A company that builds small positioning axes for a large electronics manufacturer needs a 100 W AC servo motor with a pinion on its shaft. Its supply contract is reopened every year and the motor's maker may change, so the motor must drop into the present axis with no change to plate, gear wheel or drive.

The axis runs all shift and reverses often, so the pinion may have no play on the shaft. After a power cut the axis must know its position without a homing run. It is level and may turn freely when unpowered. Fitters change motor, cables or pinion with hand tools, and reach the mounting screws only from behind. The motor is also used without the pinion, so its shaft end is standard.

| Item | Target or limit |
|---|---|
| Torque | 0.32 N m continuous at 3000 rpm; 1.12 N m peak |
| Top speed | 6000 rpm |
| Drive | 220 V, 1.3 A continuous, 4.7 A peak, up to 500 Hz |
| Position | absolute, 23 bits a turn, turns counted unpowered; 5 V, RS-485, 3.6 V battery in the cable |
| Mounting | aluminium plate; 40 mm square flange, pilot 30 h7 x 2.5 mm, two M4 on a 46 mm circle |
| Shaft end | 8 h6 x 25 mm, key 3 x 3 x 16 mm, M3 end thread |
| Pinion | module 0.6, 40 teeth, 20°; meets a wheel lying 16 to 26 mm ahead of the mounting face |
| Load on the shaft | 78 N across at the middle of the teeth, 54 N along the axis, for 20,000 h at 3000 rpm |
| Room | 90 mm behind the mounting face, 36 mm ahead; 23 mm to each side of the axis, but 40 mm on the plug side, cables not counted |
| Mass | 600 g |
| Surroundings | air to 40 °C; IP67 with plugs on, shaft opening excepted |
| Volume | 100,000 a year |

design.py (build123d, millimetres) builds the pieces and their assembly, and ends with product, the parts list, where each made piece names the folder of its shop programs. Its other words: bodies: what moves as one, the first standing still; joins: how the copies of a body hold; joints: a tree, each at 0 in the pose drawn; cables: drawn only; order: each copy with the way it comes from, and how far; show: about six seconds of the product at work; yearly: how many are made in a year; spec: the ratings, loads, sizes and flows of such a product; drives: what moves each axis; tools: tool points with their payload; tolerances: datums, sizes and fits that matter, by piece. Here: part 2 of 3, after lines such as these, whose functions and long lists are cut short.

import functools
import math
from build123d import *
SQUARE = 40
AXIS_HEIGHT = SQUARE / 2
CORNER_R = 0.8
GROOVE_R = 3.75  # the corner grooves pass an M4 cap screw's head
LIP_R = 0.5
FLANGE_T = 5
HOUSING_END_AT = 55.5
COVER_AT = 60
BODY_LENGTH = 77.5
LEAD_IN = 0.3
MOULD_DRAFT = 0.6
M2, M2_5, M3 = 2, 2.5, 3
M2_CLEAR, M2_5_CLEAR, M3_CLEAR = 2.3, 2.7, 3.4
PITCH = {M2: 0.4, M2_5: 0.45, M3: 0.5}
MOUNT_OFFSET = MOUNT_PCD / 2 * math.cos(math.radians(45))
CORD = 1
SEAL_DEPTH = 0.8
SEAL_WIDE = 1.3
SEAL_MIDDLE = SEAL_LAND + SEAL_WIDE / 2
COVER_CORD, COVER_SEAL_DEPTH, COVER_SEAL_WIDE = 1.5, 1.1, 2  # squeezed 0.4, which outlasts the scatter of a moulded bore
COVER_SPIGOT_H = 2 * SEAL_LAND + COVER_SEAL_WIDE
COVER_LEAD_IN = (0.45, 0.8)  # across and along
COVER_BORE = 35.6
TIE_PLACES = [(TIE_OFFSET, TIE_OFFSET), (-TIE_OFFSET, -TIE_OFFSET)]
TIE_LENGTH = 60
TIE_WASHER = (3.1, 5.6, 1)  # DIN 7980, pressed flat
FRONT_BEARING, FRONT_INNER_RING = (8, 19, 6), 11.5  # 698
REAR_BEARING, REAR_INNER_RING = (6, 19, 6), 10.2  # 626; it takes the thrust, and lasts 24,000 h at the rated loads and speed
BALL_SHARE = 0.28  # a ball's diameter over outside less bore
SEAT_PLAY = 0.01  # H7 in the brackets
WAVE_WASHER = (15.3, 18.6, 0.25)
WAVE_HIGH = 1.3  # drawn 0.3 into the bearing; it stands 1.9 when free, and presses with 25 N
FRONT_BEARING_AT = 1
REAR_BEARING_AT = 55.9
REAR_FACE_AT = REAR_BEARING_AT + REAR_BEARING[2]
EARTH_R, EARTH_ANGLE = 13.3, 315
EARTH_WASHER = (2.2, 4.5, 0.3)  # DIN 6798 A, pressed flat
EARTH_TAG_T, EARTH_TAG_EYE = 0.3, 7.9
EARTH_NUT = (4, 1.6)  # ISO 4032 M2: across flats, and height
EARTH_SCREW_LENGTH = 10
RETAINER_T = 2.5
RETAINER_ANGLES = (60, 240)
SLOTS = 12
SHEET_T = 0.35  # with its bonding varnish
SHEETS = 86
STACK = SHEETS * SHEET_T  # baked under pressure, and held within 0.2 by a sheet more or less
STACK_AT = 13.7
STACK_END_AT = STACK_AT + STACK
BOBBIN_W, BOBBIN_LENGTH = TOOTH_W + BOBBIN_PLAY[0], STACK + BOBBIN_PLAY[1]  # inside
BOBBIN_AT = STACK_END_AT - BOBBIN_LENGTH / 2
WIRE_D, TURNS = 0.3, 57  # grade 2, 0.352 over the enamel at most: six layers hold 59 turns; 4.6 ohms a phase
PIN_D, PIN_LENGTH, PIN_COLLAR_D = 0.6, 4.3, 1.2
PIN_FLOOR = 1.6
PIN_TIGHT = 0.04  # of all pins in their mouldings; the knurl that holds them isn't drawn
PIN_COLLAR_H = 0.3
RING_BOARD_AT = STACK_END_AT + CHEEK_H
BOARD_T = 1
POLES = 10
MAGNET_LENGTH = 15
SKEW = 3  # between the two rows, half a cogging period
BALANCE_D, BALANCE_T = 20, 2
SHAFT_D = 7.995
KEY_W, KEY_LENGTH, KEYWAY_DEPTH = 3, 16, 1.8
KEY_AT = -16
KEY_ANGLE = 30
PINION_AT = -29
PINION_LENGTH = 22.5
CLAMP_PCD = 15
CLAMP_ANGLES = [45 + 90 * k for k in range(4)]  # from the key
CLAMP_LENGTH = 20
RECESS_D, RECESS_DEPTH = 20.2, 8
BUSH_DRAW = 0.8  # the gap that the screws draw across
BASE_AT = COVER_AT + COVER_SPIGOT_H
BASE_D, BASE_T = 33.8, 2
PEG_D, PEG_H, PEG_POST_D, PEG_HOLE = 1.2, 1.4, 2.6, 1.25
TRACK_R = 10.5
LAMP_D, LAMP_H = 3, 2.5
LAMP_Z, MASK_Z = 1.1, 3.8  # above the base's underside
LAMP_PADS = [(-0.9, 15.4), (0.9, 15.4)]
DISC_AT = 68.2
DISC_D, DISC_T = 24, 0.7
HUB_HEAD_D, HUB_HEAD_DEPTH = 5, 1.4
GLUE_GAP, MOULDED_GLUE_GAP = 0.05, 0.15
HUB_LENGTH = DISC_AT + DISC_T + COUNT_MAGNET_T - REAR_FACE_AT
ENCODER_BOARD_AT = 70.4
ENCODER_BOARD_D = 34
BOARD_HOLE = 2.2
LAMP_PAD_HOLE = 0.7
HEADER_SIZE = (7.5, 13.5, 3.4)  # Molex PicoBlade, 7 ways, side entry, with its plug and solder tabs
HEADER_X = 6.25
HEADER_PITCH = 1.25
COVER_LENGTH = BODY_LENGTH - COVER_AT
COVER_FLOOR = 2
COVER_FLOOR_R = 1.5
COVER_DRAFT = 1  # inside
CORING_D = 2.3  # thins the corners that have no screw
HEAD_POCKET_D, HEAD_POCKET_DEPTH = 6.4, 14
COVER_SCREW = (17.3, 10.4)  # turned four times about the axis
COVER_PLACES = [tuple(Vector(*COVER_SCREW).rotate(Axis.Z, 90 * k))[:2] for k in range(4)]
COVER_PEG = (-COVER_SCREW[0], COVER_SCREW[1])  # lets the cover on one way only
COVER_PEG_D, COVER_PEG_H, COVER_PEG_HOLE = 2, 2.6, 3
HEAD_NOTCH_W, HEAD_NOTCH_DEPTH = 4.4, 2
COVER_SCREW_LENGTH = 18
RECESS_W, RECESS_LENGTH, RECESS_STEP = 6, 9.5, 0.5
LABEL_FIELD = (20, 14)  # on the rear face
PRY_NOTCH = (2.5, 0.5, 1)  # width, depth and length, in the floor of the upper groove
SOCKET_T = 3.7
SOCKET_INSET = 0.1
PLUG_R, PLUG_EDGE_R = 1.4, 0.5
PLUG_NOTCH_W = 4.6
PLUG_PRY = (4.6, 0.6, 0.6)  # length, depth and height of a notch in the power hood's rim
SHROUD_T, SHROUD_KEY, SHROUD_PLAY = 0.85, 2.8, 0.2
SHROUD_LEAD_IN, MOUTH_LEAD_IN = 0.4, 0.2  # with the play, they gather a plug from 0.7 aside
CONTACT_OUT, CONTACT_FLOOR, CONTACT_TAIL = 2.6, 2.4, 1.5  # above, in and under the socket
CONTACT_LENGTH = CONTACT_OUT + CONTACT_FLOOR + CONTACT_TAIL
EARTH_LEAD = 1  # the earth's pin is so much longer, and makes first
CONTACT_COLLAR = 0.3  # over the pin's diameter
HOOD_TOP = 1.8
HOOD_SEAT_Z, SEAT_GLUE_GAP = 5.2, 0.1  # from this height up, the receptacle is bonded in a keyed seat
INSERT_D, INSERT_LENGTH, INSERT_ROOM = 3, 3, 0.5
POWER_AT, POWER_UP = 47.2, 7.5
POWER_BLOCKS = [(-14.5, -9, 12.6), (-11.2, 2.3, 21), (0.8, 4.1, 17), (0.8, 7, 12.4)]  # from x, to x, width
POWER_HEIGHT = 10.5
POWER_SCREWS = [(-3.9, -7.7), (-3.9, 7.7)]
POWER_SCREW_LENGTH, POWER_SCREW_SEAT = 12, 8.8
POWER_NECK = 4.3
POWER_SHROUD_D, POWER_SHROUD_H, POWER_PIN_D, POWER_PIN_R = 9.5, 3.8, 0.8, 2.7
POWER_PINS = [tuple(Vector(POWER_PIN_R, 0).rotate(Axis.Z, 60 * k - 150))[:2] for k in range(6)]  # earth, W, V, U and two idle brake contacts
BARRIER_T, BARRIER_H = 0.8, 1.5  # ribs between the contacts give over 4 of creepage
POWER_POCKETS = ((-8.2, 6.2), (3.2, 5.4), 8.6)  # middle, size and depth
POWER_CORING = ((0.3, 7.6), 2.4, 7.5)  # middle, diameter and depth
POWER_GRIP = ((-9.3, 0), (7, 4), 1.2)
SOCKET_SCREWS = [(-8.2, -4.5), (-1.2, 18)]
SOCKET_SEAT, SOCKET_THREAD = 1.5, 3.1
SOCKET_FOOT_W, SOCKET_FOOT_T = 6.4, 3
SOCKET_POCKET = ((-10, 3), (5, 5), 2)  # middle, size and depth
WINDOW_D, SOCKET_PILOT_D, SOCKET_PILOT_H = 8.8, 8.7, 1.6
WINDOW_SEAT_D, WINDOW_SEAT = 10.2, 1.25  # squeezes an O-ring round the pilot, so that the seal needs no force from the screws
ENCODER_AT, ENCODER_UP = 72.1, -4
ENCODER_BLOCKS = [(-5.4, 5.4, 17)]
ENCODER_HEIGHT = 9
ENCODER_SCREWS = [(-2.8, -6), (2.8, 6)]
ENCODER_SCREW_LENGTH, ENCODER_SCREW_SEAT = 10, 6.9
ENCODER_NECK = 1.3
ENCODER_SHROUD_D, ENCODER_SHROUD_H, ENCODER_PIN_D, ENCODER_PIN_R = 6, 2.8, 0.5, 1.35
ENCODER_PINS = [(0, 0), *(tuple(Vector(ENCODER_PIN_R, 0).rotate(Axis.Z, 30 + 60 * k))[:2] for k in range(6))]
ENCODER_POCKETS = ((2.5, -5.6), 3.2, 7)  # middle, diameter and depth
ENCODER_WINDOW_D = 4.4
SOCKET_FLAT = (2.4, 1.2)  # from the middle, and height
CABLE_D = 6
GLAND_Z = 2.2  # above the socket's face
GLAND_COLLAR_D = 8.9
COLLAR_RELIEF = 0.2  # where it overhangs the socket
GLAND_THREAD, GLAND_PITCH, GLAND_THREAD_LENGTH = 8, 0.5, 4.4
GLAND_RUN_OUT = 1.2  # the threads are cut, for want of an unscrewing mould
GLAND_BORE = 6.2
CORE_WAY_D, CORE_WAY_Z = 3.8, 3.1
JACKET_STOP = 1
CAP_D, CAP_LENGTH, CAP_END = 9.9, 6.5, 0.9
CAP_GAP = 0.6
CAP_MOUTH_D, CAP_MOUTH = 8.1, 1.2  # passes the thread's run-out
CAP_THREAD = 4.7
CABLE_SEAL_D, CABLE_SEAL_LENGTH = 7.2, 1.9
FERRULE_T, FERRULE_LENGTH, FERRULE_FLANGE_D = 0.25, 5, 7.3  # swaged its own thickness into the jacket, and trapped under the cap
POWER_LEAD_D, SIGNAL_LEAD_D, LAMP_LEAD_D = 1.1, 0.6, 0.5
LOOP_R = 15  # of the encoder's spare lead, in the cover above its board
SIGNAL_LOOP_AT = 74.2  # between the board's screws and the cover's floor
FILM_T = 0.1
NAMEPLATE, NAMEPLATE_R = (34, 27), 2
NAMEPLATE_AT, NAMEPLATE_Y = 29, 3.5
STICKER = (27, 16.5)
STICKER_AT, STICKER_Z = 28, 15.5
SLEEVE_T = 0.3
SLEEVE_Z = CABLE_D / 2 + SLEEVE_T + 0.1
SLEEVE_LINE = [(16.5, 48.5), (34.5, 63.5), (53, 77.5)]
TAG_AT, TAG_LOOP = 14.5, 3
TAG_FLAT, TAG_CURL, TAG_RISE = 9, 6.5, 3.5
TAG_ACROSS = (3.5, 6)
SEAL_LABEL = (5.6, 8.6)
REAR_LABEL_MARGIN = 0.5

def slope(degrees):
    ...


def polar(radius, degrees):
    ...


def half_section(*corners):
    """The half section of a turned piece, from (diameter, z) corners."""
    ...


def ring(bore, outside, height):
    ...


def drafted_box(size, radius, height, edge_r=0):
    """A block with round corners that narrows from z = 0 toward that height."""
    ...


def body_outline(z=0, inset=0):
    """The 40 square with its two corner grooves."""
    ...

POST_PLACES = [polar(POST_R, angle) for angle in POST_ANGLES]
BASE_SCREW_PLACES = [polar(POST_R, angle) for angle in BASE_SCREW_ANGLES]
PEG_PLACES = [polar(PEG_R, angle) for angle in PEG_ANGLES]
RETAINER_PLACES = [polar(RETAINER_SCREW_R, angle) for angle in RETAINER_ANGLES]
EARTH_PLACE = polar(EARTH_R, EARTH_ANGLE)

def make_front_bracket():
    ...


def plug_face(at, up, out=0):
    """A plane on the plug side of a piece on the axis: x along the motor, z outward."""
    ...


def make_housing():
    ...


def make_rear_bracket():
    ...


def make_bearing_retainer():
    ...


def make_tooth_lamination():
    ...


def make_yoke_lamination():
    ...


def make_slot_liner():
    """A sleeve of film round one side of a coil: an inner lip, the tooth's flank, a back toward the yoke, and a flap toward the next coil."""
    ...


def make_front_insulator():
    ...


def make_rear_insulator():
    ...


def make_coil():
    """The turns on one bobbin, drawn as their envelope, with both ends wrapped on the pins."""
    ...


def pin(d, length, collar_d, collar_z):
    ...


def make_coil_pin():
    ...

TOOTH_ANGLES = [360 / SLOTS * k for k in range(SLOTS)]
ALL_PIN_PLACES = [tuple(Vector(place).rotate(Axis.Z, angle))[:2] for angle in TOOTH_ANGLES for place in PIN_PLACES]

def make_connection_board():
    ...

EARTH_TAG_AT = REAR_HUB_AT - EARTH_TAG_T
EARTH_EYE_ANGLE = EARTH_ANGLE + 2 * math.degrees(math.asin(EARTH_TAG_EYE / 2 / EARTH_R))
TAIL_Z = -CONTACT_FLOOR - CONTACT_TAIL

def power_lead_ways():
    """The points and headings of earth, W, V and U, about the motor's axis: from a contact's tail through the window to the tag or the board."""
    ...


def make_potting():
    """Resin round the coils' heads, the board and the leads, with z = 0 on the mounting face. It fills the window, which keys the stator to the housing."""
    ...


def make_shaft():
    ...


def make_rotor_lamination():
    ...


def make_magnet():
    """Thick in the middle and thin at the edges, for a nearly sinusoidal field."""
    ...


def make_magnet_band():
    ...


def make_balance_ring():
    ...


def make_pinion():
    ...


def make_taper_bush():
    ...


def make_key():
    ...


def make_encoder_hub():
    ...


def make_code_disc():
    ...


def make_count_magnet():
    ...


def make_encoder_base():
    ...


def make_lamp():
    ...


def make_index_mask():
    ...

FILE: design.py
def make_encoder_board():
    with BuildPart() as board:
        with BuildSketch():
            Circle(ENCODER_BOARD_D / 2)
            with Locations(POST_PLACES):
                Circle(BOARD_HOLE / 2, mode=Mode.SUBTRACT)
            with Locations(PEG_PLACES):
                Circle(PEG_HOLE / 2, mode=Mode.SUBTRACT)
            with Locations(LAMP_PADS):
                Circle(LAMP_PAD_HOLE / 2, mode=Mode.SUBTRACT)
        extrude(amount=BOARD_T)
    return board.part


def make_board_connector():
    with BuildPart() as connector:
        with BuildSketch():
            Rectangle(*HEADER_SIZE[:2])
        extrude(amount=HEADER_SIZE[2])
    return connector.part


def plug_block(blocks, height, inset=0, edge_r=0):
    """The stepped body of a plug or its socket."""
    with BuildPart() as block:
        for start, end, width in blocks:
            with Locations(((start + end) / 2, 0)):
                add(drafted_box((end - start - 2 * inset, width - 2 * inset), PLUG_R, height, edge_r))
    return block.part


def seal_groove(shroud_d):
    """For a face seal round a shroud, up from z = 0."""
    return ring(shroud_d - SHROUD_PLAY, shroud_d - SHROUD_PLAY + 2 * SEAL_WIDE, SEAL_DEPTH)


COVER_SOCKET = plug_face(ENCODER_AT - COVER_AT, ENCODER_UP, SOCKET_T)


def cover_skin():
    """The cover's outside, solid."""
    half, top = SQUARE / 2, COVER_LENGTH
    sunk = 0.5  # the socket's pad starts inside the sloping wall
    with BuildPart() as skin:
        loft([body_outline(), body_outline(top, top * slope(MOULD_DRAFT))], ruled=True)
        with Locations(COVER_SOCKET.offset(-SOCKET_T - sunk)):
            add(plug_block(ENCODER_BLOCKS, SOCKET_T + sunk, SOCKET_INSET))
        with BuildSketch(Plane.XY.offset(top - RECESS_LENGTH)):
            with Locations((0, half - RECESS_STEP)):
                Rectangle(RECESS_W, 1, align=(Align.CENTER, Align.MIN))
        extrude(amount=RECESS_LENGTH, taper=-MOULD_DRAFT, mode=Mode.SUBTRACT)
        with BuildSketch(Plane.XY.offset(top)):
            Rectangle(RECESS_W, half, align=(Align.CENTER, Align.MIN))
            RectangleRounded(*LABEL_FIELD, CORNER_R)
        extrude(amount=-RECESS_STEP, mode=Mode.SUBTRACT)
        with BuildSketch(Plane.XY.offset(top)):
            for k in range(4):  # notches for the screws' heads; those beside a groove open into it
                wider = HEAD_NOTCH_W * (k % 2)
                with Locations(Rot(0, 0, 90 * k)), Locations((COVER_SCREW[0] + HEAD_NOTCH_W / 2, COVER_SCREW[1] + wider / 2)):
                    RectangleRounded(2 * HEAD_NOTCH_W, HEAD_NOTCH_W + wider, HEAD_NOTCH_W / 2 - 0.1)
        extrude(amount=-HEAD_NOTCH_DEPTH, mode=Mode.SUBTRACT)
    return skin.part


def cover_room():
    """What the core forms: the encoder's room, pockets for the tie screws' heads, screw holes and the pry notch."""
    depth = COVER_LENGTH - COVER_FLOOR
    wider, lead_in = COVER_LEAD_IN
    mouth_d, floor_d = (COVER_BORE + (COVER_SPIGOT_H - 2 * z) * slope(COVER_DRAFT) for z in (lead_in, depth))
    with BuildPart() as room:
        revolve(half_section((0, 0), (mouth_d + 2 * wider, 0), (mouth_d, lead_in), (floor_d, depth), (0, depth)), Axis.Z)
        fillet(room.edges().filter_by(GeomType.CIRCLE).sort_by(Axis.Z)[-1], COVER_FLOOR_R)
        with BuildSketch():
            with Locations(TIE_PLACES):
                Circle(HEAD_POCKET_D / 2)
            with Locations([(x, -y) for x, y in COVER_PLACES if math.dist((x, -y), COVER_PEG) > CORING_D]):
                Circle(CORING_D / 2)
        extrude(amount=HEAD_POCKET_DEPTH, taper=COVER_DRAFT)
        with BuildSketch(Plane.XY.offset(COVER_LENGTH - HEAD_NOTCH_DEPTH)):
            with Locations(COVER_PLACES):
                Circle(BOARD_HOLE / 2)
        extrude(amount=HEAD_NOTCH_DEPTH - COVER_LENGTH, taper=-MOULD_DRAFT)
        with BuildSketch():
            with Locations((-MOUNT_OFFSET - PRY_NOTCH[0] / 2, MOUNT_OFFSET - GROOVE_R)):
                Rectangle(PRY_NOTCH[0], 2 * PRY_NOTCH[1])
        extrude(amount=PRY_NOTCH[2])
    return room.part


def socket_flat(d):
    """What a flat takes from the foot of the encoder socket, which clocks it in the cover."""
    with BuildPart() as flat:
        with BuildSketch(Plane.XY.offset(-CONTACT_FLOOR)):
            with Locations((0, d)):
                Rectangle(ENCODER_SHROUD_D, ENCODER_SHROUD_D, align=(Align.CENTER, Align.MIN))
        extrude(amount=SOCKET_FLAT[1])
    return flat.part


def cover_port():
    """What the slide forms, about the socket's face: its seat, the leads' window, the seal's groove, and holes for inserts."""
    with BuildPart() as port:
        with BuildSketch():
            Circle((ENCODER_SHROUD_D - SHROUD_PLAY + MOULDED_GLUE_GAP) / 2)
        extrude(amount=-CONTACT_FLOOR)
        add(socket_flat(SOCKET_FLAT[0] + MOULDED_GLUE_GAP / 2), mode=Mode.SUBTRACT)
        with BuildSketch(Plane.XY.offset(-CONTACT_FLOOR)):
            Circle(ENCODER_WINDOW_D / 2)
        extrude(amount=-2 * SOCKET_T, taper=MOULD_DRAFT)
        with Locations((0, 0, -SEAL_DEPTH)):
            add(seal_groove(ENCODER_SHROUD_D))
        with BuildSketch():
            with Locations(ENCODER_SCREWS):
                Circle(INSERT_D / 2)
        extrude(amount=-INSERT_LENGTH - 2 * INSERT_ROOM)
        with BuildSketch():
            with Locations([(x, -y) for x, y in ENCODER_SCREWS]):
                Circle(INSERT_D / 2)  # cores out the pad
        extrude(amount=-INSERT_LENGTH - 2 * INSERT_ROOM, taper=COVER_DRAFT)
    return port.part


def make_encoder_cover():
    with BuildPart() as cover:
        add(cover_skin())
        add(cover_room(), mode=Mode.SUBTRACT)
        with BuildSketch():
            with Locations(COVER_PEG):
                Circle(COVER_PEG_D / 2)
        extrude(amount=-COVER_PEG_H, taper=MOULD_DRAFT)
        chamfer(cover.edges().sort_by(Axis.Z)[0], LEAD_IN)
        with Locations(COVER_SOCKET):
            add(cover_port(), mode=Mode.SUBTRACT)
    return cover.part


# Sockets and plugs

def shroud(d, height):
    """A keyed collar round the contacts, up from z = 0, with lead-ins at its rim and its key slot."""
    outside, rim, key = d - SHROUD_PLAY, height - SHROUD_LEAD_IN, SHROUD_KEY / 2
    with BuildPart() as collar:
        revolve(half_section((outside - 2 * SHROUD_T, 0), (outside, 0), (outside, rim), (outside - 2 * SHROUD_LEAD_IN, height), (outside - 2 * SHROUD_T, height)), Axis.Z)
        with BuildSketch(Plane.YZ):
            Polygon((-key, 0), (key, 0), (key, rim), (key + SHROUD_LEAD_IN, height), (-key - SHROUD_LEAD_IN, height), (-key, rim), align=None)
        extrude(amount=-d, mode=Mode.SUBTRACT)
    return collar.part


def barriers(t, height, reach):
    """A star of walls between the power contacts, up from z = 0."""
    with BuildPart() as star:
        with BuildSketch():
            with PolarLocations(reach / 2, len(POWER_PINS)):
                Rectangle(reach, t)
        extrude(amount=height)
    return star.part


def make_power_socket():
    """With z = 0 on the housing."""
    foot_x, foot_y = SOCKET_SCREWS[1]
    pocket_at, pocket_size, pocket_depth = SOCKET_POCKET
    with BuildPart() as socket:
        add(plug_block(POWER_BLOCKS, SOCKET_T, SOCKET_INSET))
        with Locations((foot_x, foot_y - SOCKET_FOOT_W / 2)):
            add(drafted_box((SOCKET_FOOT_W, 2 * SOCKET_FOOT_W), SOCKET_FOOT_W / 2 - 0.1, SOCKET_FOOT_T))
        with BuildSketch():
            Circle(SOCKET_PILOT_D / 2)
        extrude(amount=-SOCKET_PILOT_H)
        chamfer(socket.edges().sort_by(Axis.Z)[0], MOUTH_LEAD_IN)
        with BuildSketch(Plane.XY.offset(-SOCKET_PILOT_H)):
            Circle(SOCKET_PILOT_D / 2 - SHROUD_T)
        extrude(amount=SOCKET_PILOT_H + SOCKET_T - CONTACT_FLOOR, mode=Mode.SUBTRACT)
        with Locations((0, 0, SOCKET_T)):
            add(shroud(POWER_SHROUD_D, POWER_SHROUD_H))
            add(barriers(BARRIER_T, BARRIER_H, (POWER_SHROUD_D - SHROUD_T) / 2 - SHROUD_PLAY))
        with Locations((0, 0, SOCKET_T - SEAL_DEPTH)):
            add(seal_groove(POWER_SHROUD_D), mode=Mode.SUBTRACT)
        with Locations(pocket_at):
            add(drafted_box(pocket_size, CORNER_R, pocket_depth), mode=Mode.SUBTRACT)
        with BuildSketch(Plane.XY.offset(SOCKET_SEAT)):
            with Locations(SOCKET_SCREWS):
                Circle(HEAD_NOTCH_W / 2)
        extrude(amount=SOCKET_T, taper=-MOULD_DRAFT, mode=Mode.SUBTRACT)
        for places, d in ((SOCKET_SCREWS, M2_CLEAR), (POWER_SCREWS, INSERT_D), (POWER_PINS, POWER_PIN_D - PIN_TIGHT)):
            with Locations(places):
                Hole(d / 2)
    return socket.part


def make_encoder_socket():
    """With z = 0 on its face."""
    with BuildPart() as socket:
        with BuildSketch():
            Circle((ENCODER_SHROUD_D - SHROUD_PLAY) / 2)
            with Locations(ENCODER_PINS):
                Circle((ENCODER_PIN_D - PIN_TIGHT) / 2, mode=Mode.SUBTRACT)
        extrude(amount=-CONTACT_FLOOR)
        add(socket_flat(SOCKET_FLAT[0]), mode=Mode.SUBTRACT)
        add(shroud(ENCODER_SHROUD_D, ENCODER_SHROUD_H))
    return socket.part


def make_power_contact():
    return pin(POWER_PIN_D, CONTACT_LENGTH, POWER_PIN_D + CONTACT_COLLAR, CONTACT_TAIL + CONTACT_FLOOR)


def make_earth_contact():
    return pin(POWER_PIN_D, CONTACT_LENGTH + EARTH_LEAD, POWER_PIN_D + CONTACT_COLLAR, CONTACT_TAIL + CONTACT_FLOOR)


def make_encoder_contact():
    return pin(ENCODER_PIN_D, CONTACT_LENGTH, ENCODER_PIN_D + CONTACT_COLLAR, CONTACT_TAIL + CONTACT_FLOOR)


def gland_plane(x):
    """Across a plug's cable, looking forward."""
    return Plane(origin=(x, 0, GLAND_Z), x_dir=(0, 0, 1), z_dir=(-1, 0, 0))


def cable_way(front, neck):
    """What the slide's pin forms: a bore up to the jacket's stop, and the cores' way on to the contacts."""
    with BuildPart() as way:
        with BuildSketch(gland_plane(front - JACKET_STOP)):
            Circle(GLAND_BORE / 2 - 0.1)
        extrude(amount=neck + GLAND_THREAD_LENGTH - JACKET_STOP, taper=-MOULD_DRAFT)
        with BuildSketch(gland_plane(front - JACKET_STOP)):
            with Locations((CORE_WAY_Z - GLAND_Z, 0)):
                Circle(CORE_WAY_D / 2)
        extrude(amount=front - JACKET_STOP, taper=MOULD_DRAFT)
    return way.part


def receptacle_section(shroud_d, play=0):
    """A round nose that enters the shroud, and a tab that enters its key slot and takes the cores."""
    with BuildSketch() as section:
        Rectangle(shroud_d, SHROUD_KEY - SHROUD_PLAY + play, align=(Align.MAX, Align.CENTER))
        Circle((shroud_d + play) / 2 - SHROUD_PLAY, mode=Mode.INTERSECT)
        Circle((shroud_d + play) / 2 - SHROUD_PLAY - SHROUD_T)
    return section.sketch


def hood_room(shroud_d, height):
    """Room for the shroud, and above it the receptacle's seat."""
    bore = shroud_d + SHROUD_PLAY / 2
    with BuildPart() as room:
        revolve(half_section((0, 0), (bore + 2 * MOUTH_LEAD_IN, 0), (bore, MOUTH_LEAD_IN), (bore - 2 * HOOD_SEAT_Z * slope(MOULD_DRAFT), HOOD_SEAT_Z),
                             (0, HOOD_SEAT_Z)), Axis.Z)
        extrude(Pos(0, 0, HOOD_SEAT_Z) * receptacle_section(shroud_d, SEAT_GLUE_GAP), amount=height - HOOD_TOP - HOOD_SEAT_Z)
    return room.part


def hood(blocks, height, neck, shroud_d, screws, seat):
    front = blocks[0][0]
    with BuildPart() as part:
        add(plug_block(blocks, height, edge_r=PLUG_EDGE_R))
        with BuildSketch(gland_plane(front - COLLAR_RELIEF)):
            Circle(GLAND_COLLAR_D / 2)
        extrude(amount=neck - COLLAR_RELIEF, taper=MOULD_DRAFT)
        with BuildSketch(gland_plane(front - COLLAR_RELIEF)):
            Circle(GLAND_COLLAR_D / 2)
            with Locations((-GLAND_Z, 0)):
                Rectangle(GLAND_COLLAR_D, GLAND_COLLAR_D, align=(Align.MAX, Align.CENTER), mode=Mode.SUBTRACT)
        extrude(amount=-COLLAR_RELIEF - JACKET_STOP / 2)  # joins the collar to the leaning wall
        with BuildSketch(gland_plane(front - neck)):
            Circle(GLAND_THREAD / 2)
        extrude(amount=GLAND_THREAD_LENGTH)
        add(hood_room(shroud_d, height), mode=Mode.SUBTRACT)
        add(cable_way(front, neck), mode=Mode.SUBTRACT)
        with BuildSketch(Plane.XY.offset(seat)):
            for x, y in screws:  # notches for the heads; one at a corner opens to both sides
                wider = PLUG_NOTCH_W * (len(blocks) == 1)
                with Locations((x + math.copysign(wider / 2, x), y + math.copysign(PLUG_NOTCH_W / 2, y))):
                    RectangleRounded(PLUG_NOTCH_W + wider, 2 * PLUG_NOTCH_W, PLUG_NOTCH_W / 2 - 0.1)
        extrude(amount=height, taper=-MOULD_DRAFT, mode=Mode.SUBTRACT)
        with BuildSketch(Plane.XY.offset(seat)):
            with Locations(screws):
                Circle(BOARD_HOLE / 2)
        extrude(amount=-seat, taper=-MOULD_DRAFT, mode=Mode.SUBTRACT)
    return part.part


def make_power_hood():
    (pocket_x, pocket_y), pocket_size, pocket_depth = POWER_POCKETS
    (core_x, core_y), core_d, core_depth = POWER_CORING
    grip_at, grip_size, grip_depth = POWER_GRIP
    with BuildPart() as part:
        add(hood(POWER_BLOCKS, POWER_HEIGHT, POWER_NECK, POWER_SHROUD_D, POWER_SCREWS, POWER_SCREW_SEAT))
        with Locations((pocket_x, pocket_y), (pocket_x, -pocket_y)):
            add(drafted_box(pocket_size, CORNER_R, pocket_depth), mode=Mode.SUBTRACT)
        with BuildSketch():
            with Locations((core_x, core_y), (core_x, -core_y)):
                Circle(core_d / 2)
        extrude(amount=core_depth, taper=COVER_DRAFT, mode=Mode.SUBTRACT)
        with Locations((*grip_at, POWER_HEIGHT)):
            add(drafted_box(grip_size, CORNER_R, -grip_depth), mode=Mode.SUBTRACT)
        with BuildSketch():
            with Locations([(x, math.copysign(POWER_BLOCKS[1][2] / 2, y)) for x, y in POWER_SCREWS]):
                Rectangle(PLUG_PRY[0], 2 * PLUG_PRY[1])
        extrude(amount=PLUG_PRY[2], mode=Mode.SUBTRACT)
    return part.part


def make_encoder_hood():
    (pocket_x, pocket_y), pocket_d, pocket_depth = ENCODER_POCKETS
    with BuildPart() as part:
        add(hood(ENCODER_BLOCKS, ENCODER_HEIGHT, ENCODER_NECK, ENCODER_SHROUD_D, ENCODER_SCREWS, ENCODER_SCREW_SEAT))
        with BuildSketch():
            with Locations((pocket_x, pocket_y), (-pocket_x, -pocket_y)):
                Circle(pocket_d / 2)
        extrude(amount=pocket_depth, taper=MOULD_DRAFT, mode=Mode.SUBTRACT)
    return part.part

def receptacle(shroud_d, shroud_h, height, pins, pin_d):
    """A block of crimp contacts, with a lead-in at each end."""
    with BuildPart() as block:
        extrude(Pos(0, 0, PIN_COLLAR_H) * receptacle_section(shroud_d), amount=height - HOOD_TOP - PIN_COLLAR_H)
        chamfer(block.faces().filter_by(Axis.Z).edges(), MOUTH_LEAD_IN)
        with BuildSketch():
            with Locations(pins):
                Circle(pin_d / 2)
        extrude(amount=shroud_h, mode=Mode.SUBTRACT)
    return block.part


def make_power_receptacle():
    with BuildPart() as block:
        add(receptacle(POWER_SHROUD_D, POWER_SHROUD_H, POWER_HEIGHT, POWER_PINS, POWER_PIN_D))
        add(barriers(BARRIER_T + SHROUD_PLAY, BARRIER_H + SHROUD_PLAY, POWER_SHROUD_D / 2), mode=Mode.SUBTRACT)
    return block.part


def make_encoder_receptacle():
    return receptacle(ENCODER_SHROUD_D, ENCODER_SHROUD_H, ENCODER_HEIGHT, ENCODER_PINS, ENCODER_PIN_D)


def gland_cap(thread_d):
    floor, tip_d, core = CAP_LENGTH - CAP_END, CAP_D - 2 * CAP_LENGTH * slope(MOULD_DRAFT), GLAND_THREAD - GLAND_PITCH
    with BuildPart() as cap:
        revolve(half_section((CAP_MOUTH_D, 0), (CAP_D, 0), (tip_d, CAP_LENGTH), (GLAND_BORE, CAP_LENGTH), (GLAND_BORE, floor), (core, floor),
                             (core, CAP_MOUTH), (CAP_MOUTH_D, CAP_MOUTH)), Axis.Z)
        fillet(cap.edges().filter_by(GeomType.CIRCLE).group_by(Axis.Z)[-1].sort_by(SortBy.RADIUS)[-1], CAP_END)
        with BuildSketch():
            Circle(thread_d / 2)
        extrude(amount=CAP_THREAD, mode=Mode.SUBTRACT)
    return cap.part


def make_gland_cap():
    return gland_cap(GLAND_THREAD)


def make_cable_seal():
    return ring(CABLE_D, CABLE_SEAL_D, CABLE_SEAL_LENGTH)


def make_cable_ferrule():
    """As swaged, down from the face of its flange."""
    bore = CABLE_D - 2 * FERRULE_T
    with BuildPart() as ferrule:
        revolve(half_section((bore, 0), (FERRULE_FLANGE_D, 0), (FERRULE_FLANGE_D, -FERRULE_T), (CABLE_D, -FERRULE_T), (CABLE_D, -FERRULE_LENGTH),
                             (bore, -FERRULE_LENGTH)), Axis.Z)
    return ferrule.part


# Labels

def make_nameplate():
    with BuildPart() as plate:
        with BuildSketch():
            RectangleRounded(*NAMEPLATE, NAMEPLATE_R)
        extrude(amount=FILM_T)
    return plate.part


def make_test_sticker():
    long, short = STICKER[0] / 2, STICKER[1] / 2
    with BuildPart() as sticker:
        with BuildSketch() as diamond:
            Polygon((long, 0), (0, short), (-long, 0), (0, -short), align=None)
            fillet(diamond.vertices(), LIP_R)
        extrude(amount=FILM_T)
    return sticker.part


def make_seal_label():
    with BuildPart() as label:
        with BuildSketch():
            RectangleRounded(*SEAL_LABEL, LIP_R)
        extrude(amount=FILM_T)
    return label.part


def make_rear_label():
    with BuildPart() as label:
        with BuildSketch():
            RectangleRounded(*(side - 2 * REAR_LABEL_MARGIN for side in LABEL_FIELD), LIP_R)
        extrude(amount=FILM_T)
    return label.part


def make_marker_sleeve():
    with BuildPart() as sleeve:
        with BuildLine():
            line = ThreePointArc(*[Vector(point) - Vector(SLEEVE_LINE[0]) for point in SLEEVE_LINE])
        with BuildSketch(Plane(origin=line @ 0, z_dir=line % 0)):
            Circle(CABLE_D / 2 + SLEEVE_T)
            Circle(CABLE_D / 2 + GLUE_GAP, mode=Mode.SUBTRACT)
        sweep(path=line)
    return sleeve.part


def make_cable_tag():
    """A loop round the cable, which runs along x, and a flag that curls up at its end."""
    under, (skew, width) = CABLE_D / 2 + GLUE_GAP, TAG_ACROSS
    with BuildPart() as tag:
        with BuildSketch(Plane.XZ.offset(width / 2)):
            with BuildLine():
                flat = Line((-TAG_FLAT - skew / 2, under + SLEEVE_T / 2), (TAG_LOOP / 2 - skew / 2, under + SLEEVE_T / 2))
                TangentArc(flat @ 1, flat @ 1 + Vector(TAG_CURL, TAG_RISE), tangent=flat % 1)
            trace(line_width=SLEEVE_T)
        extrude(amount=math.hypot(skew, width), dir=(skew, width, 0))
        with BuildSketch(Plane.YZ.offset(-TAG_LOOP / 2)):
            Circle(under + SLEEVE_T / 3)
            Circle(under - GLUE_GAP / 2, mode=Mode.SUBTRACT)
        extrude(amount=TAG_LOOP)
    return tag.part


# Standard parts

def screw(d, length, head_d, head_h, edge_r, key=None):
    """With a hexagon socket for that key, or else a cross recess."""
    with BuildPart() as part:
        with BuildSketch():
            Circle(head_d / 2)
        extrude(amount=head_h)
        fillet(part.edges().sort_by(Axis.Z)[-1], edge_r)
        with BuildSketch():
            Circle(d / 2)
        extrude(amount=-length)
        chamfer(part.edges().sort_by(Axis.Z)[0], 0.12 * d)
        with BuildSketch(Plane.XY.offset(head_h)):
            if key:
                RegularPolygon(key / 2, 6, major_radius=False)
            else:
                Rectangle(d, d / 4)
                Rectangle(d / 4, d)
        extrude(amount=-0.55 * head_h, mode=Mode.SUBTRACT)
    return part.part


def m3_cap_screw(length):
    return screw(M3, length, 5.5, 3, 0.3, key=2.5)  # ISO 4762


def m2_pan_screw(length):
    return screw(M2, length, 4, 1.6, 0.85)  # ISO 7045


def make_tie_screw():
    return m3_cap_screw(TIE_LENGTH)


def make_pinion_screw():
    return m3_cap_screw(CLAMP_LENGTH)


def make_hub_screw():
    return screw(M2_5, 6, 4.7, 1.4, 1.15, key=1.5)  # ISO 7380


def make_retainer_screw():
    return m2_pan_screw(10)


def make_base_screw():
    return m2_pan_screw(5)


def make_board_screw():
    return m2_pan_screw(12)


def make_cover_screw():
    return m2_pan_screw(COVER_SCREW_LENGTH)


def make_socket_screw():
    return m2_pan_screw(4)


def make_earth_screw():
    return m2_pan_screw(EARTH_SCREW_LENGTH)


def make_power_plug_screw():
    return m2_pan_screw(POWER_SCREW_LENGTH)


def make_encoder_plug_screw():
    return m2_pan_screw(ENCODER_SCREW_LENGTH)


def make_tie_washer():
    _, outside, t = TIE_WASHER
    with BuildPart() as washer:
        add(ring(*TIE_WASHER))
        with Locations(Location((outside / 2, 0, t / 2), (30, 0, 0))):
            Box(outside / 2, 0.2, 4 * t, mode=Mode.SUBTRACT)  # the slanting split
    return washer.part


def make_earth_washer():
    return ring(*EARTH_WASHER)  # without its teeth


def make_insert():
    with BuildPart() as insert:
        with BuildSketch():
            Circle(INSERT_D / 2)
            Circle(M2 / 2, mode=Mode.SUBTRACT)
        extrude(amount=-INSERT_LENGTH)
    return insert.part


def make_earth_nut():
    with BuildPart() as nut:
        with BuildSketch():
            RegularPolygon(EARTH_NUT[0] / 2, 6, major_radius=False)
            Circle(M2 / 2, mode=Mode.SUBTRACT)
        extrude(amount=EARTH_NUT[1])
    return nut.part


def make_earth_tag():
    with BuildPart() as tag:
        with BuildSketch():
            Circle(2.1)
            with Locations((EARTH_TAG_EYE / 2, 0)):
                SlotCenterToCenter(EARTH_TAG_EYE, 2.2)
            Circle(BOARD_HOLE / 2, mode=Mode.SUBTRACT)
            with Locations((EARTH_TAG_EYE, 0)):
                Circle(0.5, mode=Mode.SUBTRACT)
        extrude(amount=EARTH_TAG_T)
    return tag.part


def inner_ring(sizes, shoulder):
    bore, outside, width = sizes
    with BuildPart() as part:
        add(ring(bore, shoulder, width))
        with Locations((0, 0, width / 2)):
            Torus((bore + outside) / 4, BALL_SHARE * (outside - bore) / 2 + SEAT_PLAY, mode=Mode.SUBTRACT)
    return part.part


def outer_ring(sizes, shoulder):
    """With its shields, and its balls as one ring."""
    bore, outside, width = sizes
    with BuildPart() as part:
        add(ring(shoulder + 0.5, outside, width))
        chamfer(part.edges().filter_by(GeomType.CIRCLE).group_by(SortBy.RADIUS)[-1], LEAD_IN)
        with Locations((0, 0, width / 2)):
            Torus((bore + outside) / 4, BALL_SHARE * (outside - bore) / 2)
    return part.part


def make_front_bearing_inner():
    return inner_ring(FRONT_BEARING, FRONT_INNER_RING)


def make_front_bearing_outer():
    return outer_ring(FRONT_BEARING, FRONT_INNER_RING)


def make_rear_bearing_inner():
    return inner_ring(REAR_BEARING, REAR_INNER_RING)


def make_rear_bearing_outer():
    return outer_ring(REAR_BEARING, REAR_INNER_RING)


def make_wave_washer():
    bore, outside, t = WAVE_WASHER
    wave = (WAVE_HIGH - t) / 2
    rims = [Edge.make_spline([(*polar(d / 2, a), wave + wave * math.cos(math.radians(3 * a))) for a in range(0, 360, 10)], periodic=True) for d in (bore, outside)]
    with BuildPart() as washer:
        extrude(Face.make_surface_from_curves(*rims), amount=t, dir=(0, 0, 1))
    return washer.part


def o_ring(bore, cord):
    with BuildPart() as seal:
        Torus((bore + cord) / 2, cord / 2)
    return seal.part


SEALS = {"Front seal": (34.5, CORD), "Rear seal": (35, CORD), "Cover seal": (33, COVER_CORD), "Window seal": (8.5, CORD),
         "Power seal": (POWER_SHROUD_D, CORD), "Encoder seal": (ENCODER_SHROUD_D, CORD)}


def make_front_seal():
    return o_ring(*SEALS["Front seal"])


def make_rear_seal():
    return o_ring(*SEALS["Rear seal"])


def make_cover_seal():
    return o_ring(*SEALS["Cover seal"])


def make_window_seal():
    return o_ring(*SEALS["Window seal"])


def make_power_seal():
    return o_ring(*SEALS["Power seal"])


def make_encoder_seal():
    return o_ring(*SEALS["Encoder seal"])


# Places

def station(at, angle=0, x=0, y=0):
    """On the motor's axis at that distance from the mounting face, turned about it and shifted across it."""
    return Location(Plane(origin=(at, 0, AXIS_HEIGHT), x_dir=(0, 1, 0), z_dir=(1, 0, 0))) * Rot(0, 0, angle) * Pos(x, y)


OVER = Rot(180, 0, 0)
POWER = station(0) * Location(plug_face(POWER_AT, POWER_UP, SOCKET_T))
ENCODER = station(0) * Location(plug_face(ENCODER_AT, ENCODER_UP, SOCKET_T))
CAPS = [plug * Location(gland_plane(blocks[0][0] - neck - CAP_GAP)) for plug, blocks, neck in ((POWER, POWER_BLOCKS, POWER_NECK), (ENCODER, ENCODER_BLOCKS, ENCODER_NECK))]
STACK_MIDDLE_AT = STACK_AT + STACK / 2
MAGNET_PLACES = [(STACK_MIDDLE_AT + (row - 1) * MAGNET_LENGTH, 360 / POLES * k + row * SKEW) for row in range(2) for k in range(POLES)]
CLAMP_PLACES = [polar(CLAMP_PCD / 2, angle) for angle in CLAMP_ANGLES]
BUSH_AT = PINION_AT + PINION_LENGTH - RECESS_DEPTH + BUSH_DRAW
CABLE_SEAL_Z = (GLAND_THREAD_LENGTH - CAP_GAP + CAP_LENGTH - CAP_END - FERRULE_T - CABLE_SEAL_LENGTH) / 2

if __name__ == "__main__":
    tooth, yoke, core = make_tooth_lamination(), make_yoke_lamination(), make_rotor_lamination()
    liner, coil_pin, magnet, balance = make_slot_liner(), make_coil_pin(), make_magnet(), make_balance_ring()
    power_contact, encoder_contact, insert = make_power_contact(), make_encoder_contact(), make_insert()
    assembly = Compound(children=[
        station(0) * make_front_bracket(),  # Front bracket-1
        station(FLANGE_T) * make_housing(),  # Housing-1
        station(HOUSING_END_AT) * make_rear_bracket(),  # Rear bracket-1
        station(COVER_AT) * make_encoder_cover(),  # Encoder cover-1
        station(FLANGE_T + SEAL_MIDDLE) * make_front_seal(),  # Front seal-1
        station(HOUSING_END_AT - SEAL_MIDDLE) * make_rear_seal(),  # Rear seal-1
        station(COVER_AT + COVER_SPIGOT_H / 2) * make_cover_seal(),  # Cover seal-1
        *[station(COVER_AT, 0, *place) * make_tie_washer() for place in TIE_PLACES],  # Tie washer
        *[station(COVER_AT + TIE_WASHER[2], 0, *place) * make_tie_screw() for place in TIE_PLACES],  # Tie screw
        *[station(BODY_LENGTH - HEAD_NOTCH_DEPTH, 0, *place) * make_cover_screw() for place in COVER_PLACES],  # Cover screw
        *[station(STACK_AT + SHEET_T * k) * tooth for k in range(SHEETS)],  # Tooth lamination
        *[station(STACK_AT + SHEET_T * k) * yoke for k in range(SHEETS)],  # Yoke lamination
        *[station(BOBBIN_AT, angle) * Rot(turn, 0, 0) * liner for angle in TOOTH_ANGLES for turn in (0, 180)],  # Slot liner
        *[station(STACK_END_AT - BOBBIN_LENGTH, angle) * OVER * make_front_insulator() for angle in TOOTH_ANGLES],  # Front insulator
        *[station(STACK_END_AT, angle) * make_rear_insulator() for angle in TOOTH_ANGLES],  # Rear insulator
        *[station(BOBBIN_AT, angle) * make_coil() for angle in TOOTH_ANGLES],  # Coil
        *[station(STACK_END_AT + PIN_FLOOR, 0, *place) * coil_pin for place in ALL_PIN_PLACES],  # Coil pin
        station(RING_BOARD_AT) * make_connection_board(),  # Connection board-1
        station(0) * make_potting(),  # Potting-1
        station(0, KEY_ANGLE) * make_shaft(),  # Shaft-1
        *[station(STACK_AT + SHEET_T * k, SKEW * (k >= SHEETS / 2)) * core for k in range(SHEETS)],  # Rotor lamination
        *[station(at, angle) * magnet for at, angle in MAGNET_PLACES],  # Magnet
        station(STACK_MIDDLE_AT - MAGNET_LENGTH) * make_magnet_band(),  # Magnet band-1
        *[station(at) * balance for at in (STACK_AT - BALANCE_T, STACK_END_AT)],  # Balance ring
        station(0) * make_wave_washer(),  # Wave washer-1
        station(FRONT_BEARING_AT) * make_front_bearing_inner(),  # Front bearing inner-1
        station(FRONT_BEARING_AT) * make_front_bearing_outer(),  # Front bearing outer-1
        station(REAR_BEARING_AT) * make_rear_bearing_inner(),  # Rear bearing inner-1
        station(REAR_BEARING_AT) * make_rear_bearing_outer(),  # Rear bearing outer-1
        station(REAR_BEARING_AT - RETAINER_T, RETAINER_ANGLES[0]) * make_bearing_retainer(),  # Bearing retainer-1
        *[station(BASE_AT, 0, *place) * make_retainer_screw() for place in RETAINER_PLACES],  # Retainer screw
        station(EARTH_TAG_AT - EARTH_NUT[1], EARTH_ANGLE, EARTH_R) * Rot(0, 0, 90) * make_earth_nut(),  # Earth nut-1
        station(EARTH_TAG_AT, EARTH_ANGLE, EARTH_R) * Rot(0, 0, 90 + (EARTH_EYE_ANGLE - EARTH_ANGLE) / 2) * make_earth_tag(),  # Earth tag-1
        station(BASE_AT, 0, *EARTH_PLACE) * make_earth_washer(),  # Earth washer-1
        station(BASE_AT + EARTH_WASHER[2], 0, *EARTH_PLACE) * make_earth_screw(),  # Earth screw-1
        station(KEY_AT, KEY_ANGLE, SHAFT_D / 2 - KEYWAY_DEPTH) * Rot(0, 90, 0) * make_key(),  # Key-1
        station(BUSH_AT, KEY_ANGLE) * make_taper_bush(),  # Taper bush-1
        station(PINION_AT, KEY_ANGLE) * make_pinion(),  # Pinion-1
        *[station(PINION_AT, KEY_ANGLE, *place) * OVER * make_pinion_screw() for place in CLAMP_PLACES],  # Pinion screw
        station(BASE_AT) * make_encoder_base(),  # Encoder base-1
        *[station(BASE_AT + BASE_T, 0, *place) * make_base_screw() for place in BASE_SCREW_PLACES],  # Base screw
        station(BASE_AT + LAMP_Z, 0, 0, TRACK_R) * make_lamp(),  # Lamp-1
        station(BASE_AT + MASK_Z, 0, 0, TRACK_R) * make_index_mask(),  # Index mask-1
        station(REAR_FACE_AT) * make_encoder_hub(),  # Encoder hub-1
        station(DISC_AT) * make_code_disc(),  # Code disc-1
        station(DISC_AT + DISC_T) * make_count_magnet(),  # Count magnet-1
        station(REAR_FACE_AT + HUB_LENGTH - HUB_HEAD_DEPTH) * make_hub_screw(),  # Hub screw-1
        station(ENCODER_BOARD_AT) * make_encoder_board(),  # Encoder board-1
        station(ENCODER_BOARD_AT + BOARD_T, 0, HEADER_X, ENCODER_UP) * make_board_connector(),  # Board connector-1
        *[station(ENCODER_BOARD_AT + BOARD_T, 0, *place) * make_board_screw() for place in POST_PLACES],  # Board screw
        POWER * Pos(0, 0, -SOCKET_T) * make_power_socket(),  # Power socket-1
        POWER * Pos(0, 0, -SOCKET_T - WINDOW_SEAT / 2) * make_window_seal(),  # Window seal-1
        POWER * Pos(0, 0, -SEAL_DEPTH / 2) * make_power_seal(),  # Power seal-1
        POWER * Pos(*POWER_PINS[0], TAIL_Z) * make_earth_contact(),  # Earth contact-1
        *[POWER * Pos(*place, TAIL_Z) * power_contact for place in POWER_PINS[1:]],  # Power contact
        *[POWER * Pos(*place, SOCKET_SEAT - SOCKET_T) * make_socket_screw() for place in SOCKET_SCREWS],  # Socket screw
        *[plug * Pos(*place) * insert for plug, places in ((POWER, POWER_SCREWS), (ENCODER, ENCODER_SCREWS)) for place in places],  # Insert
        POWER * make_power_receptacle(),  # Power receptacle-1
        POWER * make_power_hood(),  # Power hood-1
        *[POWER * Pos(*place, POWER_SCREW_SEAT) * make_power_plug_screw() for place in POWER_SCREWS],  # Power plug screw
        ENCODER * make_encoder_socket(),  # Encoder socket-1
        ENCODER * Pos(0, 0, -SEAL_DEPTH / 2) * make_encoder_seal(),  # Encoder seal-1
        *[ENCODER * Pos(*place, TAIL_Z) * encoder_contact for place in ENCODER_PINS],  # Encoder contact
        ENCODER * make_encoder_receptacle(),  # Encoder receptacle-1
        ENCODER * make_encoder_hood(),  # Encoder hood-1
        *[ENCODER * Pos(*place, ENCODER_SCREW_SEAT) * make_encoder_plug_screw() for place in ENCODER_SCREWS],  # Encoder plug screw
        *[cap * make_gland_cap() for cap in CAPS],  # Gland cap
        *[cap * Pos(0, 0, CABLE_SEAL_Z) * make_cable_seal() for cap in CAPS],  # Cable seal
        *[cap * Pos(0, 0, CAP_LENGTH - CAP_END) * make_cable_ferrule() for cap in CAPS],  # Cable ferrule
        Pos(NAMEPLATE_AT, NAMEPLATE_Y, SQUARE) * make_nameplate(),  # Nameplate-1
        Location((STICKER_AT, -SQUARE / 2, STICKER_Z), (90, 0, 0)) * make_test_sticker(),  # Test sticker-1
        Location((BODY_LENGTH - RECESS_LENGTH, 0, SQUARE - RECESS_STEP), (0, MOULD_DRAFT, 90)) * Pos(0, (RECESS_STEP - RECESS_LENGTH) / 2) * make_seal_label(),  # Seal label-1
        station(BODY_LENGTH - RECESS_STEP) * make_rear_label(),  # Rear label-1
        Pos(*SLEEVE_LINE[0], SLEEVE_Z) * make_marker_sleeve(),  # Marker sleeve-1
        Pos(TAG_AT, CAPS[0].position.Y, CAPS[0].position.Z) * make_cable_tag(),  # Cable tag-1
    ])


# The product

def copies(name, count, first=1):
    return [f"{name}-{k}" for k in range(first, first + count)]


def made(name, material, finish, **more):
    return {name: {"folder": name.lower().replace(" ", "_"), "material": material, "finish": finish, **more}}


def bought(name, what, material=None, finish=None, grams=None, **more):
    given = {"bought": what, "material": material, "finish": finish, "grams": grams, **more}
    return {name: {key: value for key, value in given.items() if value is not None}}


def thread(male, d, start, end, pitch=None):
    return {"male": male, "d": d, "pitch": pitch or PITCH[d], "from": list(start), "to": list(end)}


def gland_thread(blocks, neck):
    root = blocks[0][0] - neck
    return [thread(True, GLAND_THREAD, (root - GLAND_RUN_OUT, 0, GLAND_Z), (root - GLAND_THREAD_LENGTH, 0, GLAND_Z), GLAND_PITCH)]


def put(names, way=None, travel=None, **more):
    step = {"put": [names] if isinstance(names, str) else names, **more}
    return step if way is None else {**step, "from": list(way), "travel": travel}


FRONT, REAR, SIDE, ABOVE, NEAR = (-1, 0, 0), (1, 0, 0), (0, 1, 0), (0, 0, 1), (0, -1, 0)
TEETH_STACK, YOKE_STACK, ROTOR_STACK = (copies(f"{kind} lamination", SHEETS) for kind in ("Tooth", "Yoke", "Rotor"))
LINERS, COILS, COIL_PINS, MAGNETS = copies("Slot liner", 2 * SLOTS), copies("Coil", SLOTS), copies("Coil pin", 2 * SLOTS), copies("Magnet", 2 * POLES)
FRONT_INSULATORS, REAR_INSULATORS = copies("Front insulator", SLOTS), copies("Rear insulator", SLOTS)
POWER_CONTACTS, ENCODER_CONTACTS = ["Earth contact-1", *copies("Power contact", len(POWER_PINS) - 1)], copies("Encoder contact", len(ENCODER_PINS))


def stacked(name, sheets):
    return {"group": name, "steps": [put(sheets[0]), *(put(sheet, REAR, 2) for sheet in sheets[1:])]}


def bobbin(k):
    """Built and wound on a spindle, between its flanges. A bead of adhesive fixes the turns' heads, and the flaps are folded over their sides."""
    return {"group": f"bobbin {k + 1}", "steps": [
        put(REAR_INSULATORS[k]), put(COIL_PINS[2 * k:2 * k + 2], REAR, 6), put(LINERS[2 * k:2 * k + 2], FRONT, 4), put(FRONT_INSULATORS[k], FRONT, 6),
        put(COILS[k], in_place="wound")]}


def spot(place, x=0, y=0, z=0):
    """A point of a placed piece."""
    return (place * Pos(x, y, z)).position


def cable(d, finish, *points):
    """Through (point, direction) pairs."""
    return {"d": d, "finish": finish, "through": [["stator", [round(v, 2) for v in at], [round(v, 3) for v in Vector(way).normalized()]] for at, way in points]}


JACKET_ENDS = [spot(plug, blocks[0][0] - JACKET_STOP, 0, GLAND_Z) for plug, blocks in ((POWER, POWER_BLOCKS), (ENCODER, ENCODER_BLOCKS))]
SLEEVE_ARC = Edge.make_three_point_arc(*[(*point, SLEEVE_Z) for point in SLEEVE_LINE])
# Both cables run on to the drive's cabinet; only their first stretch is drawn
POWER_CABLE = cable(CABLE_D, "#232325 rubber", (JACKET_ENDS[0], FRONT), ((TAG_AT - TAG_LOOP / 2, JACKET_ENDS[0].Y, JACKET_ENDS[0].Z), FRONT),
                    ((3.5, 27, 17), (-0.15, 0.35, -0.9)), ((6, 37, 5.5), (0.55, 0.75, -0.4)), *((SLEEVE_ARC @ t, SLEEVE_ARC % t) for t in (0, 0.5, 1)),
                    ((73, 87.5, 3.2), (1, 0.33, 0)), ((90, 92.5, 3.2), (1, 0.35, 0)), ((101, 97, 3.2), (1, 0.5, 0)))
ENCODER_CABLE = cable(CABLE_D, "#343438 rubber", (JACKET_ENDS[1], FRONT), (spot(CAPS[1], z=CAP_LENGTH), FRONT), ((49, 26.4, 13.4), (-1, 0.1, -0.5)),
                      ((34, 30, 6), (-1, 0.6, -0.1)), ((23.5, 38, 13), (-0.25, 0.45, 0.85)), ((29, 40.5, 22), (0.9, 0.2, 0.35)), ((39, 43.5, 23), (1, 0.4, -0.1)),
                      ((59, 57, 16), (1, 0.72, -0.4)), ((79, 70, 8), (1, 0.42, -0.3)), ((104, 76.5, 3.2), (1, 0.22, 0)))


def cores(plug, blocks, shroud_d, d, count, radius):
    """From the end of a cable's jacket into the receptacle."""
    places = [polar(radius, 360 / count * (k + 0.5)) for k in range(count)]
    return [cable(d, "grey plastic", (spot(plug, blocks[0][0] - JACKET_STOP, y, CORE_WAY_Z + z), REAR),
                  (spot(plug, -math.sqrt((shroud_d / 2 - SHROUD_PLAY) ** 2 - y * y), y, CORE_WAY_Z + z), REAR)) for y, z in places]


def circling(at, radius, angle, way):
    """A point of a lead that runs round the motor's axis, anticlockwise if way is 1."""
    return spot(station(at, angle), radius), (0, *polar(way, angle + 90))


def power_lead(way, finish):
    frame = Plane(station(0))
    return cable(POWER_LEAD_D, finish, *((frame.from_local_coords(Vector(at)), frame.from_local_coords(Vector(heading)) - frame.origin) for at, heading in way))


def signal_lead(k, finish):
    """One of a bundle that runs up the wall and back, so that the cover comes off far enough to pull the board's plug."""
    x, y = sorted(ENCODER_PINS, key=lambda pin: -pin[1])[k]
    at, left, header = SIGNAL_LOOP_AT + x / 2, y / 2, ENCODER_BOARD_AT + BOARD_T + HEADER_SIZE[2] / 2
    mouth, way = HEADER_X + HEADER_SIZE[0] / 2, ENCODER_UP + (k - 3) * HEADER_PITCH
    return cable(SIGNAL_LEAD_D, finish, (spot(ENCODER, x, y, TAIL_Z), NEAR), (spot(ENCODER, 0.4 + 0.85 * x, 0.85 * y - 0.2, -6.4), (0.3, -1, 0.25)),
                 *(circling(at, LOOP_R - left, angle, 1) for angle in (15, 50, 88)), (spot(station(at, 101 - 4 * left), 12), (0, *polar(-1, 101))),
                 circling(at, 9 + left, 80, -1), (spot(station(at), 8.5 + left, 6 + left), (0, 0.85, -0.5)),
                 (spot(station(header + 0.3 + x / 2), mouth + 3 + left, way + 2.6), (-0.1, 0, -1)), (spot(station(header), mouth, way), NEAR))


POWER_LEADS = [power_lead(way, f"{colour} plastic") for way, colour in zip(power_lead_ways(), ("#7fae2a", "black", "white", "red"))]
SIGNAL_LEADS = [signal_lead(k, f"{colour} plastic") for k, colour in enumerate(("green", "purple", "blue", "grey", "brown", "black", "red"))]
LAMP_LEADS = [cable(LAMP_LEAD_D, finish, (spot(station(BASE_AT + LAMP_Z + LAMP_H / 2), x / 3, TRACK_R + LAMP_D / 2), ABOVE), (spot(station(ENCODER_BOARD_AT), x, y), REAR))
              for (x, y), finish in zip(LAMP_PADS, ("black plastic", "red plastic"))]

# Electrics
# Power: up to 220 V and 500 Hz from the servo drive, 1.3 A rated and 4.7 A peak, by four 0.35 mm2 cores to contacts 1 to 4 of the power socket.
#   Short leads, cast into the potting, take U, V and W to the connection board, which joins four coils a phase in star.
#   Earth makes first; its lead ends on a tag, which a screw and nut of its own clamp to the bare rear bracket.
#   Contacts 5 and 6 are for a brake and stay idle. The fuse, overload trip, dynamic braking and emergency stop are the drive's.
# Encoder: 5 V, 0.15 A from the drive and 3.6 V, 20 uA from the battery on the cable, with the RS-485 pair and the shield, to the seven contacts
#   of the encoder socket, and on by leads to the board's connector. The board makes 3.3 V, and its chips are for 105 C. A diode and a resistor keep the 5 V off the battery.
#   The interpolator samples all three tracks at once, divides each of the 1024 periods by 8192 for 23 bits, and regulates the lamp by two leads.
CABLES = [POWER_CABLE, *cores(POWER, POWER_BLOCKS, POWER_SHROUD_D, 1.3, 4, 0.95), *POWER_LEADS,
          ENCODER_CABLE, *cores(ENCODER, ENCODER_BLOCKS, ENCODER_SHROUD_D, 0.8, 7, 0.95), *SIGNAL_LEADS, *LAMP_LEADS]

product = {
    "name": "AC servo motor, 100 W, with pinion",
    "yearly": 100000,
    "pieces": {
        **made("Front bracket", "aluminium A380", "#19181a paint"),
        **made("Housing", "aluminium 6063-T6", "#19181a paint"),
        **made("Rear bracket", "aluminium A380", "#19181a paint"),
        **made("Encoder cover", "PBT-GF30", "#38363a plastic"),
        **made("Tooth lamination", "electrical steel M270-35A", "grey steel"),
        **made("Yoke lamination", "electrical steel M270-35A", "grey steel"),
        **made("Rotor lamination", "electrical steel M270-35A", "grey steel"),
        **made("Slot liner", "PET", "white plastic"),
        **made("Front insulator", "PPS-GF40", "#d8cfb4 plastic"),
        **made("Rear insulator", "PPS-GF40", "#d8cfb4 plastic"),
        **made("Connection board", "FR4", "green"),
        **made("Shaft", "steel C45", "bright steel"),
        **made("Balance ring", "brass C260", "brass"),
        **made("Bearing retainer", "steel DC01", "zinc steel"),
        **made("Pinion", "steel C45", "nickel"),
        **made("Taper bush", "steel C45", "nickel"),
        **made("Encoder hub", "brass C360", "brass"),
        **made("Encoder base", "PPS-GF40", "#d8cfb4 plastic"),
        **made("Encoder board", "FR4", "green"),
        **made("Power socket", "PBT-GF30 V0", "#38363a plastic"),
        **made("Encoder socket", "PBT-GF30", "#38363a plastic"),
        **made("Power hood", "PBT-GF30 V0", "#38363a plastic", threads=gland_thread(POWER_BLOCKS, POWER_NECK)),
        **made("Encoder hood", "PBT-GF30", "#38363a plastic", threads=gland_thread(ENCODER_BLOCKS, ENCODER_NECK)),
        **made("Gland cap", "PBT-GF30", "#38363a plastic", threads=[thread(False, GLAND_THREAD, (0, 0, CAP_MOUTH), (0, 0, CAP_THREAD), GLAND_PITCH)]),
        **made("Nameplate", "PET", "#b4b4b4 plastic"),
        **made("Test sticker", "PET", "#d0d0d2 plastic"),
        **made("Seal label", "PET", "#0e0e10 plastic"),
        **made("Rear label", "PET", "#b9d6e2 plastic"),
        **bought("Coil", f"enamelled copper winding wire {WIRE_D}, grade 2, class F, {TURNS} turns", "copper", "copper", 3.1),  # bought as wire
        **bought("Coil pin", f"terminal pin {PIN_D} x {PIN_LENGTH} with collar and knurl, tinned brass", "brass", "tinned", 0.01),
        **bought("Potting", "epoxy potting resin, mineral-filled, class F", "epoxy resin", "#6b4a22 plastic", 8),
        **bought("Magnet", "neodymium arc magnet N48SH 15 x 5.3 x 2", "neodymium magnet", "nickel", 1.04),
        **bought("Magnet band", "aramid tape 0.1 in epoxy", "aramid", "#c9a53a plastic", 0.3),
        **bought("Front bearing inner", "BEARING 698"),
        **bought("Front bearing outer", "BEARING 698"),
        **bought("Rear bearing inner", "BEARING 626"),
        **bought("Rear bearing outer", "BEARING 626"),
        **bought("Wave washer", "wave spring washer for bearing 626, 18.6 x 15.3 x 0.25, 25 N", "spring steel", "bright steel", 0.17, flexible=True),
        **bought("Key", "parallel key DIN6885 A 3 x 3 x 16, steel C45", "steel C45", "bright steel", 1.08),
        **bought("Code disc", "glass code disc 24 x 8.2 x 0.7, nonius tracks of 1024, 1023 and 992 periods", "glass", "clear", 0.7),
        **bought("Index mask", "glass encoder reticle 4 x 4 x 0.5", "glass", "clear", 0.02),
        **bought("Lamp", "infrared LED 850 nm with lens, 1.5 V 20 mA, for 105 C", "epoxy", "clear", 0.04),
        **bought("Count magnet", "ring magnet 12 x 8 x 1, magnetised across, neodymium", "neodymium magnet", "nickel", 0.47),
        **bought("Board connector", "Molex PicoBlade header 53261-0771 with plug 51021-0700, 1 A, for 105 C", "PA6", "white plastic", 0.4),  # header and plug as one block
        **bought("Power contact", "contact pin 0.8 x 6.5 with collar and knurl, gilt brass, 5 A", "brass", "gold", 0.03),
        **bought("Earth contact", "contact pin 0.8 x 7.5 with collar and knurl, gilt brass, 5 A", "brass", "gold", 0.03),
        **bought("Encoder contact", "contact pin 0.5 x 6.5 with collar and knurl, gilt brass, 1 A", "brass", "gold", 0.01),
        **bought("Power receptacle", "crimp receptacle, 6 ways, 250 V 5 A", "PBT", "black plastic", 0.8),  # with its sprung contacts as one block
        **bought("Encoder receptacle", "crimp receptacle, 7 ways, 30 V 1 A", "PBT", "black plastic", 0.3),  # with its sprung contacts as one block
        **bought("Cable seal", "gland sealing ring 6 x 7.2 x 1.9, NBR", "rubber NBR", "black rubber", 0.03),
        **bought("Cable ferrule", "flanged crimp ferrule for 6 mm cable, 5 long, nickel-plated brass", "brass", "nickel", 0.22),
        **bought("Earth tag", "solder tag M2, straight", "brass, tinned", "tinned", 0.06),
        **bought("Marker sleeve", "heat-shrink marker sleeve for 6 mm cable", "polyolefin", "white plastic", 0.3),
        **bought("Cable tag", "self-adhesive flag label for 6 mm cable", "PET", "#e3cf4a plastic", 0.05),
        **{name: {"bought": f"ORING {bore:g}x{cord:g}"} for name, (bore, cord) in SEALS.items()},
        **bought("Insert", f"INSERT M2x{INSERT_LENGTH}"),
        **bought("Tie screw", f"ISO4762 M3x{TIE_LENGTH}"),
        **bought("Tie washer", "spring lock washer M3, DIN 7980, square section, 3.1 x 5.6 x 1", "zinc steel", "zinc steel", 0.102),
        **bought("Earth washer", "serrated lock washer M2, DIN 6798 A, 2.2 x 4.5 x 0.3", "zinc steel", "zinc steel", 0.025),
        **bought("Pinion screw", f"ISO4762 M3x{CLAMP_LENGTH}", finish="stainless steel"),
        **bought("Hub screw", "ISO7380 M2.5x6"),

        **bought("Retainer screw", "ISO7045 M2x10"),
        **bought("Base screw", "ISO7045 M2x5"),
        **bought("Board screw", "ISO7045 M2x12"),
        **bought("Cover screw", f"ISO7045 M2x{COVER_SCREW_LENGTH}", finish="stainless steel"),
        **bought("Socket screw", "ISO7045 M2x4"),
        **bought("Earth screw", f"ISO7045 M2x{EARTH_SCREW_LENGTH}"),
        **bought("Earth nut", "ISO4032 M2"),
        **bought("Power plug screw", f"ISO7045 M2x{POWER_SCREW_LENGTH}", finish="blackened steel"),
